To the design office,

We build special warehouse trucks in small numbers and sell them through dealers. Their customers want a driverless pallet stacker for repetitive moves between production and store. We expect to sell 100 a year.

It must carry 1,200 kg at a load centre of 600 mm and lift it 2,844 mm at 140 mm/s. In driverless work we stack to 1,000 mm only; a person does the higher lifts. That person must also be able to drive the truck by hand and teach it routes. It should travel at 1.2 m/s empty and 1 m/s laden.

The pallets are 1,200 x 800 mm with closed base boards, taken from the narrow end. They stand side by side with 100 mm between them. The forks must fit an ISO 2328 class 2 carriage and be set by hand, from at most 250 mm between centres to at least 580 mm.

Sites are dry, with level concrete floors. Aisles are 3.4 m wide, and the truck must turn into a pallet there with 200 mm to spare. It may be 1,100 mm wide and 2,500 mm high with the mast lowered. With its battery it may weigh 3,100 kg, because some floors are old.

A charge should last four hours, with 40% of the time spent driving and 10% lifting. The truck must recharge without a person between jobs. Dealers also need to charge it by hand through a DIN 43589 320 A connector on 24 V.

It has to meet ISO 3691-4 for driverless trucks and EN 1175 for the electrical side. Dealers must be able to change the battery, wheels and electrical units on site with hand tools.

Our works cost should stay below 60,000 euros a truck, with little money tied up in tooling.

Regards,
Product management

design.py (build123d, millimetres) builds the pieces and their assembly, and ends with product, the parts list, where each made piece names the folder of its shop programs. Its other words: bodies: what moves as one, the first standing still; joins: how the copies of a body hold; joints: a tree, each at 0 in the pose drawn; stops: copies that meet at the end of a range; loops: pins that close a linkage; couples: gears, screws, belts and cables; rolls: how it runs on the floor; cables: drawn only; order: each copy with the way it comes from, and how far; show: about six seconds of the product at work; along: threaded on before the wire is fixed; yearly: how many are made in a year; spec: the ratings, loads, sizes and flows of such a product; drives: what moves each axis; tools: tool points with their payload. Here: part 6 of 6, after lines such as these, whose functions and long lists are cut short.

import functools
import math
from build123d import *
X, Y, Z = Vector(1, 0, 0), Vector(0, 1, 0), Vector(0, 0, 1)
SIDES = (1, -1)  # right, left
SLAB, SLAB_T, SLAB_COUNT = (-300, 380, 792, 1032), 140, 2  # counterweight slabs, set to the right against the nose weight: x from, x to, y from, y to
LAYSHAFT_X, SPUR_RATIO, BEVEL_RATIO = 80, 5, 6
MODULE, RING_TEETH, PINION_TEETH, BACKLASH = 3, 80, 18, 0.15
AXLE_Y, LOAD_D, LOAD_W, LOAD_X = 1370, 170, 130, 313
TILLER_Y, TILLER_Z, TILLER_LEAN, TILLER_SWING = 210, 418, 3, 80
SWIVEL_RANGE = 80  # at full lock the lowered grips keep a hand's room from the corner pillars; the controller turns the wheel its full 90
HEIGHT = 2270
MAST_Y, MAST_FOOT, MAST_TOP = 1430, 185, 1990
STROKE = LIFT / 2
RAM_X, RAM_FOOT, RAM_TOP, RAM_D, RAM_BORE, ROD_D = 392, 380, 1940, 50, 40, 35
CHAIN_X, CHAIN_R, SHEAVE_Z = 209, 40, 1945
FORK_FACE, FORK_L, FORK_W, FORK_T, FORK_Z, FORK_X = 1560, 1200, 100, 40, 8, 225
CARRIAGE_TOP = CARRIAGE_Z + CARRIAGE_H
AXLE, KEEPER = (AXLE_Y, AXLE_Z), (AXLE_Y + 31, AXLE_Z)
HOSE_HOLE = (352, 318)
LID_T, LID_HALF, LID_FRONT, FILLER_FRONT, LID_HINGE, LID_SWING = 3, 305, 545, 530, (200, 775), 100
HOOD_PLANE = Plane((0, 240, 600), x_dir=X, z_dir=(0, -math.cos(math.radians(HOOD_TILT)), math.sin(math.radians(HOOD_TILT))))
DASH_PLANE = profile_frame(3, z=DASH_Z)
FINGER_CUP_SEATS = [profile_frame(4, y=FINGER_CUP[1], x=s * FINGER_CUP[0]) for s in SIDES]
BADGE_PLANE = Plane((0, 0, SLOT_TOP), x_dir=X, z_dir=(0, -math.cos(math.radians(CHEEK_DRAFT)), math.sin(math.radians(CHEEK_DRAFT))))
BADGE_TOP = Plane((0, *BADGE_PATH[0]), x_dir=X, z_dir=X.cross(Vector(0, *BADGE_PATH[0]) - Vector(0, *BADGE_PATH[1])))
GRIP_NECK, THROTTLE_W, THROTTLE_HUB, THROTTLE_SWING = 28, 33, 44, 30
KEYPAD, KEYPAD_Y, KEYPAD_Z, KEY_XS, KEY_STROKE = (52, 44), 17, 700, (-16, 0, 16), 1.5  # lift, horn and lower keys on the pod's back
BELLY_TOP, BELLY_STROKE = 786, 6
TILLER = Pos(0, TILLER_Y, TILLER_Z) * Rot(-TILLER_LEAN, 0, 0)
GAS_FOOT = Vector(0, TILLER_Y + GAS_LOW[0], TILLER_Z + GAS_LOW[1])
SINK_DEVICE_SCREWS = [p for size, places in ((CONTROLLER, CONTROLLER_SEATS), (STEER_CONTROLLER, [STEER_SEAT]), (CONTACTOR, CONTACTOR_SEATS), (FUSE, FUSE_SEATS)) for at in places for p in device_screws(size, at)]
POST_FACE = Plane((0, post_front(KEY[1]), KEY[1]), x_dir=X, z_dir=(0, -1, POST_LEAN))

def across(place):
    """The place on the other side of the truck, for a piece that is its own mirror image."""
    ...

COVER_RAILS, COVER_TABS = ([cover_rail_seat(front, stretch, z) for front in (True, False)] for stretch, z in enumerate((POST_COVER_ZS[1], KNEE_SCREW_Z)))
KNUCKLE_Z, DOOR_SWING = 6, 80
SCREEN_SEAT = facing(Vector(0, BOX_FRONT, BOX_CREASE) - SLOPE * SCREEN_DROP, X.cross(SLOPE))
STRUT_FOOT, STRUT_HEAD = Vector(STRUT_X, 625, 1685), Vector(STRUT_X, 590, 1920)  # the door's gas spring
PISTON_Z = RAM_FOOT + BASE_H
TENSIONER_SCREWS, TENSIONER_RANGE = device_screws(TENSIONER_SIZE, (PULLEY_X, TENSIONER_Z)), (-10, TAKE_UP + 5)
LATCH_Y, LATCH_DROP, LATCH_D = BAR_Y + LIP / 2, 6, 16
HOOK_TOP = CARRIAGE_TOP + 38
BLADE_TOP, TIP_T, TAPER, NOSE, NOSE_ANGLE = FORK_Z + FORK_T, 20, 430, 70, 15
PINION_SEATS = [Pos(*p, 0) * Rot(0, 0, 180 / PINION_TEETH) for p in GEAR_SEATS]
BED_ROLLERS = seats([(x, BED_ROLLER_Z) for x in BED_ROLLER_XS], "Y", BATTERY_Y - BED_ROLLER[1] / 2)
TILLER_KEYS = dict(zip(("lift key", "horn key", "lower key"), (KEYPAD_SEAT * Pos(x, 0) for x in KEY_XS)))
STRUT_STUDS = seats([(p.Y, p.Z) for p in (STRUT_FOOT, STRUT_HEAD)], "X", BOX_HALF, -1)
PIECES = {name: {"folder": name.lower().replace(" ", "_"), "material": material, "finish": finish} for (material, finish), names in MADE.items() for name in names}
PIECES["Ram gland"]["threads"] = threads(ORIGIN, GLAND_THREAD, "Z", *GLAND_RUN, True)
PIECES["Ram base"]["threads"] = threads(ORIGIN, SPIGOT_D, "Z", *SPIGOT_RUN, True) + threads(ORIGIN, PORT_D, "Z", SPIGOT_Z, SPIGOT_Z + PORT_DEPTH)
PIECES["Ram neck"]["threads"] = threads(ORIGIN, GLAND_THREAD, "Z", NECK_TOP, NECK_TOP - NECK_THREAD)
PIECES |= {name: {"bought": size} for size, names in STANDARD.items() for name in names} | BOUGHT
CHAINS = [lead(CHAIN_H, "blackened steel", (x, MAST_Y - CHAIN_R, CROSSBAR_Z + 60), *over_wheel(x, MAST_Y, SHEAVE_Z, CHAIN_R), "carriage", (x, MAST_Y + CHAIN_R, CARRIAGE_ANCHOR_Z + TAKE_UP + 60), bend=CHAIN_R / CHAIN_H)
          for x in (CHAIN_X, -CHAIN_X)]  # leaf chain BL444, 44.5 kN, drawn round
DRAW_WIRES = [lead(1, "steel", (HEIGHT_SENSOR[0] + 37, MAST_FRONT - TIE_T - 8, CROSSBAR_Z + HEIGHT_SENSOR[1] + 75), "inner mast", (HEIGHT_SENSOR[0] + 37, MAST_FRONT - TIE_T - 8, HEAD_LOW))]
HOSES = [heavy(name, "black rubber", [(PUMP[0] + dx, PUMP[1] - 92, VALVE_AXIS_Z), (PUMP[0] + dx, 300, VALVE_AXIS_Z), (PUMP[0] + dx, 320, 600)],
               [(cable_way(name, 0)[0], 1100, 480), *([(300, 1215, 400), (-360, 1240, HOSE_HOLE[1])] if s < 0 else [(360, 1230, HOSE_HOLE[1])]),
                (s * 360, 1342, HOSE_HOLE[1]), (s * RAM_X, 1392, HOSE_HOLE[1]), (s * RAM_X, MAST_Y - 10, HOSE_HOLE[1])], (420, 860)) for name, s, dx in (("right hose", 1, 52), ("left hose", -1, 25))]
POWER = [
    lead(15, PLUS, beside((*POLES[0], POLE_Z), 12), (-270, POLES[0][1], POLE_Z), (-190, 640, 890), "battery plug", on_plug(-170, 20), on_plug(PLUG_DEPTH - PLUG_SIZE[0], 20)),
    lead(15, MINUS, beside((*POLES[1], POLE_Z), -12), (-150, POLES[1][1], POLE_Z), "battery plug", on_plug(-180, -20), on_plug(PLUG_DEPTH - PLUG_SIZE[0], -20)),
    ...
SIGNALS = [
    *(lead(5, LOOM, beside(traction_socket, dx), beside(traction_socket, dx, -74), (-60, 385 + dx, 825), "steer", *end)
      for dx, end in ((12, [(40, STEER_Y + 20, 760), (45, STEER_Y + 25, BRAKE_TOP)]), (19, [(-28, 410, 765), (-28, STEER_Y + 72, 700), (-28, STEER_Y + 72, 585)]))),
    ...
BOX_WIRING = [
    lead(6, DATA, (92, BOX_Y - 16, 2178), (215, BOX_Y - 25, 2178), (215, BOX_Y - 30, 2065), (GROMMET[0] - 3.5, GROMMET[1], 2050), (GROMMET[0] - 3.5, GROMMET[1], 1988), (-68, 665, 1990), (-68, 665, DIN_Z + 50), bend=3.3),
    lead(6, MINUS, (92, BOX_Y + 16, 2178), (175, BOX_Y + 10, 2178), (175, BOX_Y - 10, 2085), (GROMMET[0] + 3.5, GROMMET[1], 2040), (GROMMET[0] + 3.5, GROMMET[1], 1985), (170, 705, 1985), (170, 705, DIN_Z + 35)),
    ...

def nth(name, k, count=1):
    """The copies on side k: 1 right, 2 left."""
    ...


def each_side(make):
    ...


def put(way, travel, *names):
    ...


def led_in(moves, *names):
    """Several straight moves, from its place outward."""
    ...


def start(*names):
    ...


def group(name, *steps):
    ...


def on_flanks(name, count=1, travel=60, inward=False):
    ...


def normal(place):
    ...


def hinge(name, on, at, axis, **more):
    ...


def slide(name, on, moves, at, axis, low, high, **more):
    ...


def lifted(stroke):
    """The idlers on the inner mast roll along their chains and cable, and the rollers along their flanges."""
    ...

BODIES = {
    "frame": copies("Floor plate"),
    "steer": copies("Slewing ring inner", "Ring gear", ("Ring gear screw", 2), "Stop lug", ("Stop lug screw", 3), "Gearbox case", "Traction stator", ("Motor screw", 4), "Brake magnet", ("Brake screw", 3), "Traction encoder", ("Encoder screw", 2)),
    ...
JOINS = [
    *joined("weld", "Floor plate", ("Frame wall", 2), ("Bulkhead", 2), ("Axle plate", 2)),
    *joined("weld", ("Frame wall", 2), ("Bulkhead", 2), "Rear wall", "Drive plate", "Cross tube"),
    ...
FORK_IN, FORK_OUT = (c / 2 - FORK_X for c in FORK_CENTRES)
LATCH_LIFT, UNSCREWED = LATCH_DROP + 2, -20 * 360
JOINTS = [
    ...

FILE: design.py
    *each_side(lambda k, side, way: [
        hinge(f"{side} load wheel", "frame", (way.X * LOAD_X, *AXLE), -X),
        hinge(f"{side} sheave", "inner mast", (way.X * CHAIN_X, MAST_Y, SHEAVE_Z), -X),
        slide(f"{side} fork", "carriage", f"{side} fork", (way.X * FORK_X, LATCH_Y, CARRIAGE_TOP), way, FORK_IN, FORK_OUT, after={f"{side} latch": LATCH_LIFT}, holds_by=[f"Latch pin-{k}", "Top bar-1"]),
        slide(f"{side} latch", f"{side} fork", f"{side} latch", (way.X * FORK_X, LATCH_Y, HOOK_TOP), Z, 0, LATCH_LIFT, holds_by="hand")]),  # let go, the plunger's spring drops it into a notch
]
STOPS = [
    {"joint": "lift", "at": 0, "between": ["Ram piston-1", "Ram base-1"]}, {"joint": "lift", "at": STROKE, "between": ["Ram piston-1", "Ram gland-1"]},
    {"joint": "swivel", "at": -SWIVEL_RANGE, "between": ["Foot disc-1", "Swivel dowel-1"]}, {"joint": "swivel", "at": SWIVEL_RANGE, "between": ["Foot disc-1", "Swivel dowel-2"]},
    {"joint": "tiller", "at": 0, "between": ["Arm spine-1", "Tiller buffer-1"]}, {"joint": "tiller", "at": TILLER_SWING, "between": ["Arm cheek-1", "Stop pin-1"]},
    *({"joint": "belly button", "at": at, "between": ["Belly button-1", "Belly switch-1"]} for at in (0, BELLY_STROKE)),
    *({"joint": name, "at": at, "between": [f"Tiller key-{k}", "Keypad-1"]} for k, name in enumerate(TILLER_KEYS, 1) for at in (0, KEY_STROKE)),
    {"joint": "lid", "at": 0, "between": ["Battery lid-1", "Bulkhead-1"]}, {"joint": "lid", "at": LID_SWING, "between": ["Lid leaf-1", "Rail leaf-1"]},
    *({"joint": "tensioner", "at": at, "between": ["Tensioner sleeve-1", "Tensioner case-1"]} for at in TENSIONER_RANGE),
    {"joint": "battery plug", "at": 0, "between": ["Plug half-1", "Battery plug-1"]},
    {"joint": "door", "at": 0, "between": ["Door latch-1", "Box shell-1"]}, {"joint": "door", "at": DOOR_SWING, "between": ["Strut rod-1", "Strut tube-1"]},
    *each_side(lambda k, side, way: [
        {"joint": f"{side} fork", "at": FORK_IN, "between": [f"Fork-{k}", "Centre stop-1"]},
        {"joint": f"{side} fork", "at": FORK_OUT, "between": [f"Fork-{k}", f"End stop screw-{k}"]},
        *({"joint": f"{side} throttle", "at": s * THROTTLE_SWING, "between": [f"Throttle-{k}", f"Throttle hub-{k}"]} for s in SIDES),
        *({"joint": f"{side} latch", "at": at, "between": [f"Latch pin-{k}", f"Latch body-{k}"]} for at in (0, LATCH_LIFT))]),
]
COUPLES = [
    {"follows": "layshaft", "drive": "drive wheel", "ratio": BEVEL_RATIO, "between": ["Gearbox layshaft-1", "Gearbox output-1"], "unit": True},
    {"follows": "rotor", "drive": "layshaft", "ratio": -SPUR_RATIO, "between": ["Gearbox input-1", "Gearbox layshaft-1"], "unit": True},
    *({"follows": name, "drive": "steer", "ratio": -RING_TEETH / PINION_TEETH, "between": [f"Pinion-{k}", "Ring gear-1"]} for k, name in ((1, "steering pinion"), (2, "encoder pinion"))),
    {"follows": "carriage", "drive": "lift", "ratio": 1, "cable": True},  # two leaf chains over the sheaves
]

UP_ARM, BACK_OF_ARM = normal(TILLER), Plane(TILLER).y_dir
PAST_TUBE, PAST_POSTS, PAST_PILLAR = [-Y * 200, Z * 800], [Z * 60, Y * 300, Z * 1200], [-Y * 80, -X * 15, Z * 320]
ORDER = [
    start("Floor plate"), put(Z, 200, ("Bulkhead", 2), ("Axle plate", 2)), put(Z, 100, "Rear wall"), *on_flanks("Frame wall"), put(Z, 200, "Cross tube"), put(-Y, 100, ("Front plate", 2)), put(-Y, 450, "Drive plate"),
    put(-Y, 250, ("Corner pillar", 2)), *on_flanks("Eye lug"), *on_flanks("Sill"), *on_flanks("Sill stub"), put(-Y, 40, ("Hood rest", 2)),
    put(Y, 30, ("Loom grommet", 2), "Loom seal right", "Loom seal left"), put(Z, 20, ("Hood buffer", 2)), put(Y, 40, ("Mast pin", 2)),
    put(-Z, 320, "Nose weight"), put(Y, 60, ("Nose weight screw", 4)),
    put(Z, 900, "Charge plate", ("Charge contact", 2)), put(Z, 900, ("Charge plate screw", 4)), put(Z, 900, ("Terminal boot", 2)),
    *each_side(lambda k, side, way: [
        group(f"{side} load wheel", start(nth("Load hub", k)), put(way, 90, nth("Load tyre", k)), put(way, 70, nth("Bearing sleeve", k)),
              *(step for n, out in ((2 * k - 1, way), (2 * k, -way)) for step in (put(out, 30, nth("Load bearing inner", n), nth("Load bearing outer", n)), put(out, 20, nth("Axle spacer", n))))),
        put(Y, 200, f"@{side} load wheel"), put(way, 140, nth("Load axle", k)), put(way, 30, nth("Keeper screw", k))]),
    group("rear scanner", start(nth("Scanner bracket", 2)), put(Y, 40, nth("Scanner body", 2), nth("Scanner window", 2)), put(-Y, 20, nth("Scanner screw", 2, 2))),
    put(Y, 200, "@rear scanner"), put(Z, 900, nth("Bracket screw", 2, 2)),

    put(-Z, 60, "Slewing ring outer", "Slewing ring inner"), put(Z, 50, ("Slewing screw", 8)),
    group("drive unit", start("Gearbox case", "Gearbox input", "Gearbox layshaft", "Gearbox output"), put(Z, 90, "Ring gear"), put(-X, 80, "Wheel centre", "Drive tyre"), put(-X, 40, ("Wheel screw", 5))),
    *(group(f"pinion drive {k}", start(*parts), put(-Z, 60, nth("Pinion", k)), put(Plane(PINION_SEATS[0]).y_dir, 20, nth("Pinion set screw", k)))
      for k, parts in ((1, ("Steering motor", "Steering shaft")), (2, ("Steering encoder", "Encoder shaft")))),
    put(-Z, 360, "@drive unit"), put(Z, 60, "Stop lug"), put(Z, 100, ("Ring gear screw", 2), ("Stop lug screw", 3)), put(Z, 90, "@pinion drive 1"), put(Z, 90, "@pinion drive 2"), put(Z, 40, ("Flange screw", 8)),
    put(Z, 320, "Valve block", "Pump motor", "Oil tank"), led_in([Z * 320, -Y * 400], ("Pump screw", 4)),
    put(Z, 60, "Traction stator", "Traction rotor"), put(Z, 40, ("Motor screw", 4)), put(Z, 90, "Brake hub"), put(Y, 20, "Hub set screw"), put(Z, 90, "Brake magnet", "Brake disc"), put(Z, 70, ("Brake screw", 3)),
    put(Z, 40, "Traction encoder", "Encoder hub"), put(Z, 20, ("Encoder screw", 2)),
    group("power panel", start("Heat sink plate"), put(-Y, 30, ("Motor controller", 2), "Steering controller", ("Contactor", 2), "Main fuse", "Steering fuse", "Control fuse"), put(-Y, 70, ("Device screw", len(SINK_DEVICE_SCREWS))),
          put(-Y, 30, "Isolator bracket"), put(-Y, 30, ("Isolator bracket screw", 2)), put(-Z, 50, "Isolator"), put(Z, 20, ("Isolator screw", 2))),
    put(Z, 320, "@power panel"), put(-Y, 30, ("Sink screw", 4)), led_in(PAST_PILLAR, "Charge relay", "Charge fuse"), led_in(PAST_PILLAR, ("Charge device screw", 4)),

    *(group(f"anchor bolt {k}", start(nth("Chain anchor", k)), put(-Z, 140, nth("Anchor lock nut", k))) for k in (1, 2, 3, 4)),
    *each_side(lambda k, side, way: [
        group(f"{side} stop box", start(nth("Stop bracket", k)), put(way, 30, nth("Stop box", k), nth("Stop box knob", k)), put(-way, 20, nth("Stop box screw", k, 2))),
        group(f"{side} rod", start(nth("Ram rod", k)), put(-Z, 20, nth("Ram piston", k)), put(-Z, 60, nth("Piston screw", k))),
        group(f"{side} gland", start(nth("Ram gland", k)), put(Z, 40, nth("Rod seal", k)), put(Z, 20, nth("Rod wiper", k)), put(-Z, 30, nth("Gland O-ring", k))),
        group(f"{side} ram", start(nth("Ram tube", k)), put(-Z, 30, nth("Ram base", k)), put(Z, 30, nth("Ram neck", k)), put(Z, 1540, f"@{side} rod"), put(Z, 150, f"@{side} gland")),
        group(f"{side} anchor", start(nth("Anchor block", k)), put(Z, 150, f"@anchor bolt {k}"), put(-Z, 100, nth("Anchor nut", k))),
        group(f"{side} sheave", start(nth("Sheave", k)), put(way, 30, nth("Sheave bearing inner", 2 * k - 1), nth("Sheave bearing outer", 2 * k - 1)), put(-way, 30, nth("Sheave spacer", k)),
              put(-way, 30, nth("Sheave bearing inner", 2 * k), nth("Sheave bearing outer", 2 * k)))]),
    group("carriage", start("Carriage back"), put(Y, 40, "Top bar", "Bottom bar"), put(Z, 40, "Centre stop"), put(-Y, 60, ("Roller plate", 2)), put(-Y, 120, ("Carriage anchor block", 2)),
          *each_side(lambda k, side, way: [put(way, 50, nth("Roller stub", k + 2, 2)), put(way, 50, nth("Mast roller", k + 2, 2), nth("Side roller", k + 2, 2))]),
          put(Y, 40, "Load sensor", "Sensor junction"), put(Y, 40, ("Load sensor screw", 2), ("Junction screw", 2)), put(-Y, 40, "Tensioner case", "Tensioner sleeve"), put(-Y, 40, ("Tensioner screw", 2)),
          put(Z, 150, "@anchor bolt 3"), put(Z, 150, "@anchor bolt 4"), put(-Z, 100, ("Anchor nut", 3, 4))),
    group("pulley bracket", start("Pulley foot"), put(Z, 40, "Pulley lug"), put(-X, 30, "Cable pulley"), put(-X, 50, "Pulley screw")),
    group("inner mast", start("Mast head"), put(-Z, 40, ("Inner rail", 2)), put(-Y, 40, "Inner tie"), put(-Z, 100, ("Sheave lug", 4)),
          *each_side(lambda k, side, way: [put(way, 50, nth("Roller stub", k, 2)), put(way, 50, nth("Mast roller", k, 2), nth("Side roller", k, 2)),
                                           put(-Z, 100, f"@{side} sheave"), put(-Z, 80, nth("Sheave shim", k, 2)), put(-way, 80, nth("Sheave pin", k)), put(-way, 20, nth("Sheave pin screw", k))]),
          put(-Z, 50, ("Cable guide", 2)), put(Z, 40, "@pulley bracket"), put(Z, 30, ("Pulley foot screw", 2)), put(-Z, 400, "@carriage")),
    group("mast", start("Crossbar"), put(Y, 40, "Outer rail right", "Outer rail left"), put(-Y, 40, ("Mast tie", 2)), put(Z, 40, "Lifting eye"), *on_flanks("Ram shelf"), *on_flanks("Mast horn"),
          put(Z, 1700, "@right ram"), put(Z, 1700, "@left ram"), *on_flanks("Ram clamp", 1, 80), *on_flanks("Ram clamp screw", 2, 80), put(-Z, 30, ("Ram nut", 2)), put(-Z, 30, ("Port seal", 2)), put(-Z, 30, ("Burst valve", 2)), put(-Y, 60, ("Bleed valve", 2)),
          put(Z, 1950, "@inner mast"), put(Z, 50, ("Rod washer", 2)), put(Z, 70, ("Rod screw", 2)),
          *on_flanks("Cable clamp", 3), *on_flanks("Clamp screw", 3),
          put(Y, 150, "@right anchor"), put(Y, 150, "@left anchor"), put(-Y, 50, ("Anchor block screw", 4)),
          put(-Y, 100, "Ram guard right", "Ram guard left"), put(-Y, 120, "@right stop box"), put(-Y, 120, "@left stop box"), put(-Y, 20, ("Rail flange screw", 8)),
          put(-Y, 40, "Mast shield"), put(-Y, 20, ("Shield screw", 6)), put(-Y, 30, "Height sensor", "Height encoder"), put(-Y, 60, ("Height sensor screw", 2)),
          put(Y, 30, "Cable saddle"), put(-Y, 40, "Earth bolt", ("Cable saddle screw", 2))),
    put(Y, 200, "@mast"), led_in(PAST_TUBE, ("Mast washer", 8)), led_in(PAST_TUBE, ("Mast bolt", 8)),

    led_in([Z * 120, X * 900], "Battery bed"), put(Z, 900, ("Bed screw", 2)), led_in([Z * 40, X * 900], "Roller frame", ("Bed roller", len(BED_ROLLERS))), put(Z, 900, ("Roller frame screw", 4)),
    *(put(Z, 900, nth("Counterweight", k + 1)) for k in range(SLAB_COUNT)), put(Z, 900, ("Slab screw", 2)),
    put(Y, 40, "Battery plug"), put(Y, 50, ("Plug screw", 2)),

    *each_side(lambda k, side, way: [
        group(f"{side} post", start(f"Post {side}"), put(Y, 30, nth("Post back", k)), put(-way, 200, nth("Post foot", k)), put(Z, 30, nth("Post cap", k)), put(-Z, 30, nth("Post floor", k)), put(-way, 120, nth("Cover rail", k, 2), nth("Cover tab", k, 2)), put(Z, 20, f"Post seal {side}"),
              put(way, 60, nth("Stop collar", k), nth("Stop knob", k)), put(-way, 50, nth("Panel nut", k)), put(-way, 20, nth("Lamp nut", k, 2), nth("Tie nut", k, 2)), put(way, 20, nth("Side lamp", k)), put(way, 20, nth("Lamp screw", k, 2), nth("Tie screw", k, 2)),
              *([put(POST_FACE.z_dir, 60, nth("Key switch", 2), "Reset button"), put(-POST_FACE.z_dir, 50, ("Panel nut", 3, 4))] if k == 1 else [])),
        put(way, 60, f"Side plate {side}"), put(Z, 120, f"@{side} post"), put(way, 80, nth("Side plate screw", k, 6)), led_in([-way * 300, Z * 800], nth("Post screw", k, 2)),
        put(-way, 120, f"Post cover {side}"),
        *(put(normal(seat if k == 1 else across(seat)), 20, screws) for seat, screws in ((COVER_RAILS[0], nth("Post cover screw", k, 6)), (COVER_TABS[0], nth("Knee screw", k, 2)))),
        put(way, 20, nth("Patch plate", k), nth("Low cover", k)), put(way, 30, nth("Patch screw", k, 2), nth("Low cover screw", k, 4))]),
    put(X, 900, "Battery"), led_in([-X * 50, Y * 60, Z * 130], "Plug half"), put(Z, 150, "Battery keeper"), led_in([-Y * 40, Z * 130, Y * 300, Z * 1200], ("Battery screw", 2)),
    group("lid", start("Battery lid"), put(-Z, 20, ("Lid nut", 4)), put(Z, 20, "Handle"), put(-Z, 20, ("Handle screw", 2))),
    group("hinge rail", start("Hinge rail"), put(-Z, 20, ("Lid nut", 5, 8))), put(Z, 40, "@hinge rail"), put(Z, 40, ("Lid filler", 2)), put(Z, 20, ("Lid screw", 8)),
    led_in(PAST_POSTS, "@lid"), *(led_in(PAST_POSTS, nth("Rail leaf", k), nth("Lid leaf", k)) for k in (1, 2)), put(Z, 20, ("Lid hinge screw", 8)),

    led_in([-Z * 22, -Y * 200], "Swivel housing"), put(-Z, 300, ("Housing screw", 4)), put(Z, 30, nth("Swivel bearing inner", 2), nth("Swivel bearing outer", 2)),
    put(Z, 30, ("Swivel dowel", 2)), put(Z, 60, "Tiller well"), put(Z, 20, ("Well screw", 2)),
    group("arm", start("Arm spine"), put(UP_ARM, 70, "Spine pad"), *on_flanks("Arm cheek"), put(UP_ARM, 650, "Arm shroud low"), *on_flanks("Pivot bush", 1, 40)),
    group("tiller", start("Foot disc"), put(-Z, 30, "Swivel spindle"), put(Z, 30, ("Gas lug", 2)), put(-BACK_OF_ARM, 30, "Buffer seat"), put(Z, 30, ("Foot ear", 2)), put(-BACK_OF_ARM, 30, "Tiller buffer"),
          put(Z, 40, "Gas spring tube", "Gas spring rod"), put(X, 70, "Gas foot pin"),
          led_in([X * 14, Z * 80], "Brake switch"), led_in([X * 16, Z * 80], "Brake switch nut"),
          put(UP_ARM, 320, "@arm"), put(X, 120, "Pivot pin", "Stop pin"), *on_flanks("Gas pin bush"), put(X, 70, "Gas top pin"), *on_flanks("Knuckle cap"), *on_flanks("Cap screw", 2)),
    # a sleeve backs up the upper bearing's inner ring while the spindle goes in; the lower bearing is pressed home on both its rings
    led_in([Z * 90, -Y * 300], "@tiller"), put(-Z, 300, "Swivel bearing inner", "Swivel bearing outer"), put(-Z, 30, "Spindle circlip"), put(-Z, 300, "Swivel sensor"), put(-Z, 300, ("Swivel sensor screw", 2)),
    group("front scanner", start("Scanner bracket"), put(-Y, 40, "Scanner body", "Scanner window"), put(Y, 20, ("Scanner screw", 2))),
    group("bumper", start("Bumper base"), put(Z, 60, "@front scanner"), put(Z, 30, ("Bracket screw", 2)), put(Z, 20, ("Slot riser", 2)), put(Z, 200, "Bumper cheek right", "Bumper cheek left"), put(Z, 180, ("Cheek screw", 4)),
          put(-Y, 60, "Badge plate", "Nose plate"), put(BADGE_PLANE.z_dir, 30, ("Badge screw", 2)), put(BADGE_TOP.z_dir, 30, ("Badge screw", 3, 4)), put(-Y, 20, ("Nose screw", 4)), put(-Z, 20, "Earthing strap"), put(-Z, 20, "Strap screw")),
    put(-Y, 300, "@bumper"), put(-Y, 260, ("Bumper screw", 2)), *on_flanks("Guard plate"), *on_flanks("Cable bush", 1, 70),
    *on_flanks("Sensor guard", 2), *on_flanks("Guard screw", 4, 70), put(Z, 80, ("Light barrier", 4)), *on_flanks("Barrier screw", 4),
    group("hood", start("Hood"), put(-Z, 40, ("Hood block", 2)), put(DASH_PLANE.z_dir, 40, "Dash right"), put(DASH_PLANE.z_dir, 40, "Dash left"),
          put(HOOD_PLANE.z_dir, 40, "Crest cover"), put(FINGER_CUP_SEATS[0].z_dir, 40, "Hood console", ("Finger cup", 2)),
          put(DASH_PLANE.z_dir, 70, "Display", "Display glass"), put(DASH_PLANE.z_dir, 80, "Key switch", "Service socket"), put(-DASH_PLANE.z_dir, 50, ("Panel nut", 5, 6), ("Display screw", 2))),
    put(Z, 900, "@hood"), put(Z, 20, "Isolator knob"), put(Z, 60, ("Hood washer", 2)), put(Z, 90, ("Hood screw", 2)),
    put(UP_ARM, 400, "Arm shroud high"), put(UP_ARM, 120, "Tiller head"), put(BACK_OF_ARM, 20, ("Head washer", 2)), put(BACK_OF_ARM, 30, ("Head screw", 2)),
    *(put(-BACK_OF_ARM, 60, nth("Throttle hub", k), nth("Throttle", k)) for k in (1, 2)), put(UP_ARM, 40, "Belly switch", "Belly button"), put(BACK_OF_ARM, 20, "Keypad", ("Tiller key", 3)),
    put(BACK_OF_ARM, 80, ("Throttle screw", 2), "Belly screw", ("Keypad screw", 2)), put(-BACK_OF_ARM, 20, "Pod screw"),

    group("panel", start("Mounting plate"), put(Y, 20, ("Board standoff", 4), ("Mounting plate nut", 4)), put(-Y, 20, "DIN rail", "Computer", "Interface board"), put(-Y, 20, ("Rail screw", 2), ("Computer screw", 2), ("Board screw", 4)),
          put(-Y, 20, "Safety controller", "Safety relay", "Network switch", "Converter", "Terminal block")),
    group("box", start("Box shell"), *on_flanks("Box end"), put(-X, 20, "Strut stud"), put(Y, 30, ("Panel standoff", 4)), put(-Z, 20, ("Box nut", 8)), put(Z, 20, nth("Box nut", 9)),
          *each_side(lambda k, side, way: [put(-way, 20, nth("Tie nut", k + 2, 2)), put(way, 20, nth("Tie screw", k + 2, 2))]),
          put(Z, 40, "Beacon", "Antenna", "Grommet"), put(-Z, 30, ("Panel nut", 7, 8))),
    put(Z, 40, "@box"), put(Z, 20, ("Box screw", 8)), put(-Y, 150, "@panel"), put(-Y, 20, ("Panel screw", 4)), put(-Y, 20, "Door seal"),
    group("door", start("Door shell"), *on_flanks("Door end"), put(-X, 20, nth("Strut stud", 2)), put(-Z, 20, ("Door nut", 4)), put(Z, 20, nth("Door nut", 5)), put(Y, 20, ("Name plate nut", 4)),
          put(normal(SCREEN_SEAT), 60, "Screen bezel", "Screen glass"), put(normal(SCREEN_SEAT), 20, nth("Handle", 2)),
          put(-normal(SCREEN_SEAT), 15, ("Screen screw", 4), nth("Handle screw", 2, 2)), put(-Y, 20, "Name plate"), put(-Y, 20, ("Name plate screw", 4)),
          put(-X, 20, "Strut tube", "Strut rod"), put(Plane(STRUT_STUDS[1]).x_dir * -1, 12, nth("Strut clip", 2))),
    led_in([-X * 12, -Y * 150], "@door"), put(Z, 20, "Box leaf", "Door leaf"), put(Z, 20, nth("Box leaf", 2), nth("Door leaf", 2)), put(Z, 20, ("Hinge screw", 8)),
    led_in([-Y * 14, -X * 30], "Strut clip"), put(-Z, 20, "Door latch"), put(-Z, 20, ("Latch screw", 2)),
    put(Z, 80, "Lidar stand"), put(Z, 20, ("Stand screw", 4)),
    group("lidar", start("Level plate"), put(Z, 20, "Lidar body", "Lidar band", "Lidar head", "Lidar cap"), put(-Z, 20, ("Lidar screw", 4)), put(Z, 45, ("Level screw", 4)),
          put(-Z, 45, ("Level nut", 4)), put(-Z, 25, ("Level nut", 5, 8))),
    put(Z, 40, "@lidar"), put(-Z, 15, ("Level nut", 9, 12)),

    *each_side(lambda k, side, way: [put(way, 260, nth("Fork", k)), put(Y, 80, nth("Tip sensor", k)), put(Z, 10, nth("Tip set screw", k)), put(Z, 60, nth("Latch body", k), nth("Latch pin", k)), put(Z, 30, nth("End stop screw", k))]),
]

RAM_AREA = 2 * math.pi * ROD_D ** 2 / 4
product = {
    "name": "Autonomous counterbalanced pallet stacker",
    "yearly": 100,
    "pieces": PIECES,
    "bodies": BODIES,
    "joins": JOINS,
    "joints": JOINTS,
    "stops": STOPS,
    "loops": [{"between": ["gas rod", "swivel"], "at": list(GAS_FOOT), "axis": list(X)}, {"between": ["strut rod", "frame"], "at": list(STRUT_FOOT), "axis": list(X)}],
    "couples": COUPLES,
    "rolls": {"along": list(Y), "wheels": [["drive wheel", "Drive tyre-1"], ["right load wheel", "Load tyre-1"], ["left load wheel", "Load tyre-2"]], "driven_by": "drive wheel"},
    "drives": [
        {"joint": "steer", "by": ["Steering motor-1", "Steering shaft-1"], "rated": 230, "peak": 450, "speed": 63},
        {"joint": "drive wheel", "by": ["Traction stator-1", "Traction rotor-1"], "rated": 150, "peak": 450, "speed": 540, "brake": True},
        {"joint": "lift", "by": ["Ram tube-1", "Ram rod-1"], "rated": round(16 * RAM_AREA), "peak": round(18 * RAM_AREA), "speed": 70, "brake": True},  # both rams, at 16 MPa and at the relief's 18; the brake is the check valve
    ],
    "tools": [{"on": "Carriage back-1", "at": [0, FORK_FACE + 600, BLADE_TOP], "payload_kg": 1200}],
    # Supply rails, two-wire and isolated from the frame
    #   24 V power, 271 A with all drives at their rating and 415 A for seconds: battery 375 Ah, 320 A plug, slow 300 A fuse, 400 A isolator, two 400 A contactors in series, 70 mm2 to the pump controller,
    #     50 mm2 on to the traction controller, 40 A fuse and 6 mm2 on to the steering controller.
    #   24 V control, 10 A: 15 A fuse between isolator and contactors. From it the key switch on the dash wakes the three controllers (their key line runs in the CAN loom),
    #     and 2 x 2.5 mm2 go up the right post to the DC/DC converter and the fused terminal blocks. Once the safety controller has tested itself and is reset, it closes both contactors.
    #     The converter's 0 V is bonded to battery minus at the terminal blocks, so both sides of the CAN bus have one reference.
    #   24 V charging, 100 A: tapped behind the isolator by a short 50 mm2 link to its 125 A fuse, then the charging contactor (open unless the truck is docked), both under the hood;
    #     25 mm2 on to the booted studs of the contact plate under the floor. By hand: lift the lid and put the battery's plug on a charger.
    # Drives
    #   traction motor 1.5 kW (80 A, 200 A peak): left motor controller, three 16 mm2 leads and the sensor bearing's lead, with a loop over the steering axis; its safety encoder: safety controller, left post.
    #     Brake, 1 A, all on the battery side: control fuse, the safety relay's first path, left post, coil, the motor controller's 2 A coil output, battery minus; either closes the brake.
    #     Laden and forks first, the controller holds it to 1 m/s.
    #   steering gearmotor 300 W (16 A, 40 A peak): steering controller, three 4 mm2 leads and a Hall lead; steering encoder: one channel to that controller, the other to the safety controller; tiller angle sensor: steering controller.
    #   pump motor 3 kW (165 A): right motor controller, three 25 mm2 leads; lowering valve: that controller's first coil output.
    #     Blocking valve in series with it, 0.8 A: control fuse, the safety relay's second path, right post, coil, that controller's second coil output, battery minus.
    # Stop circuit, two channels
    #   both scanners, the four side barriers, the stop buttons on the posts and on the mast, key and reset: safety controller, each by its own lead.
    #   each contactor's coil: a safe output of its own, by a lead that brings its mirror contact back; a welded contactor bars the next start. Charging contactor: safety controller.
    #   safety relay: two safe outputs, and its feedback contact. So a stop cuts travel, steering and lifting, closes the brake and shuts the blocking valve, which ends lowering.
    # Other signals
    #   side lamps, beacon and horn: an output each on the interface board; beacon and horn share a three-core lead. Height sensor: CAN, left post.
    #   load and fork-tip sensors: the distributor on the carriage, and one drag-chain lead (PUR, rated to bend round 4 diameters) through tensioner, pulley and saddle to the terminal blocks.
    #   lidar: Ethernet to the switch, supply from the terminal blocks. Screen: computer, over the door's hinge.
    #   brake switch, throttles, belly switch and keypad: the card in the tiller's head. That card, display and service socket: the controllers' keyed signal sockets.
    "cables": [*CHAINS, *DRAW_WIRES, *HOSES, *POWER, *SIGNALS, *BOX_WIRING],
    "order": ORDER,
    "show": [{"move": {"steer": 90}, "seconds": 0.8}, {"move": {"steer": 0}, "seconds": 0.7}, {"move": {"drive wheel": 360}, "seconds": 1.3},
             {"move": lifted(900), "seconds": 1.6}, {"move": {"drive wheel": 120}, "seconds": 0.8}, {"move": lifted(100), "seconds": 1.2}],
    "spec": {"size": [2760, 980, HEIGHT], "grams": 2730000, "volts": 24,
             "loads": [{"on": f"Fork-{k}", "newtons": 5890, "way": [0, 0, -1], "at": [s * FORK_X, FORK_FACE + 600, BLADE_TOP]} for k, s in enumerate(SIDES, 1)] + [{"in": "Ram tube-1", "bar": 180}],
             "flows": [{"of": "oil", "bar": 160, "in": [s * RAM_X, MAST_Y - 8, HOSE_HOLE[1]], "out": [s * RAM_X, MAST_Y, PISTON_Z - 3], "bore": 8} for s in SIDES]},
}
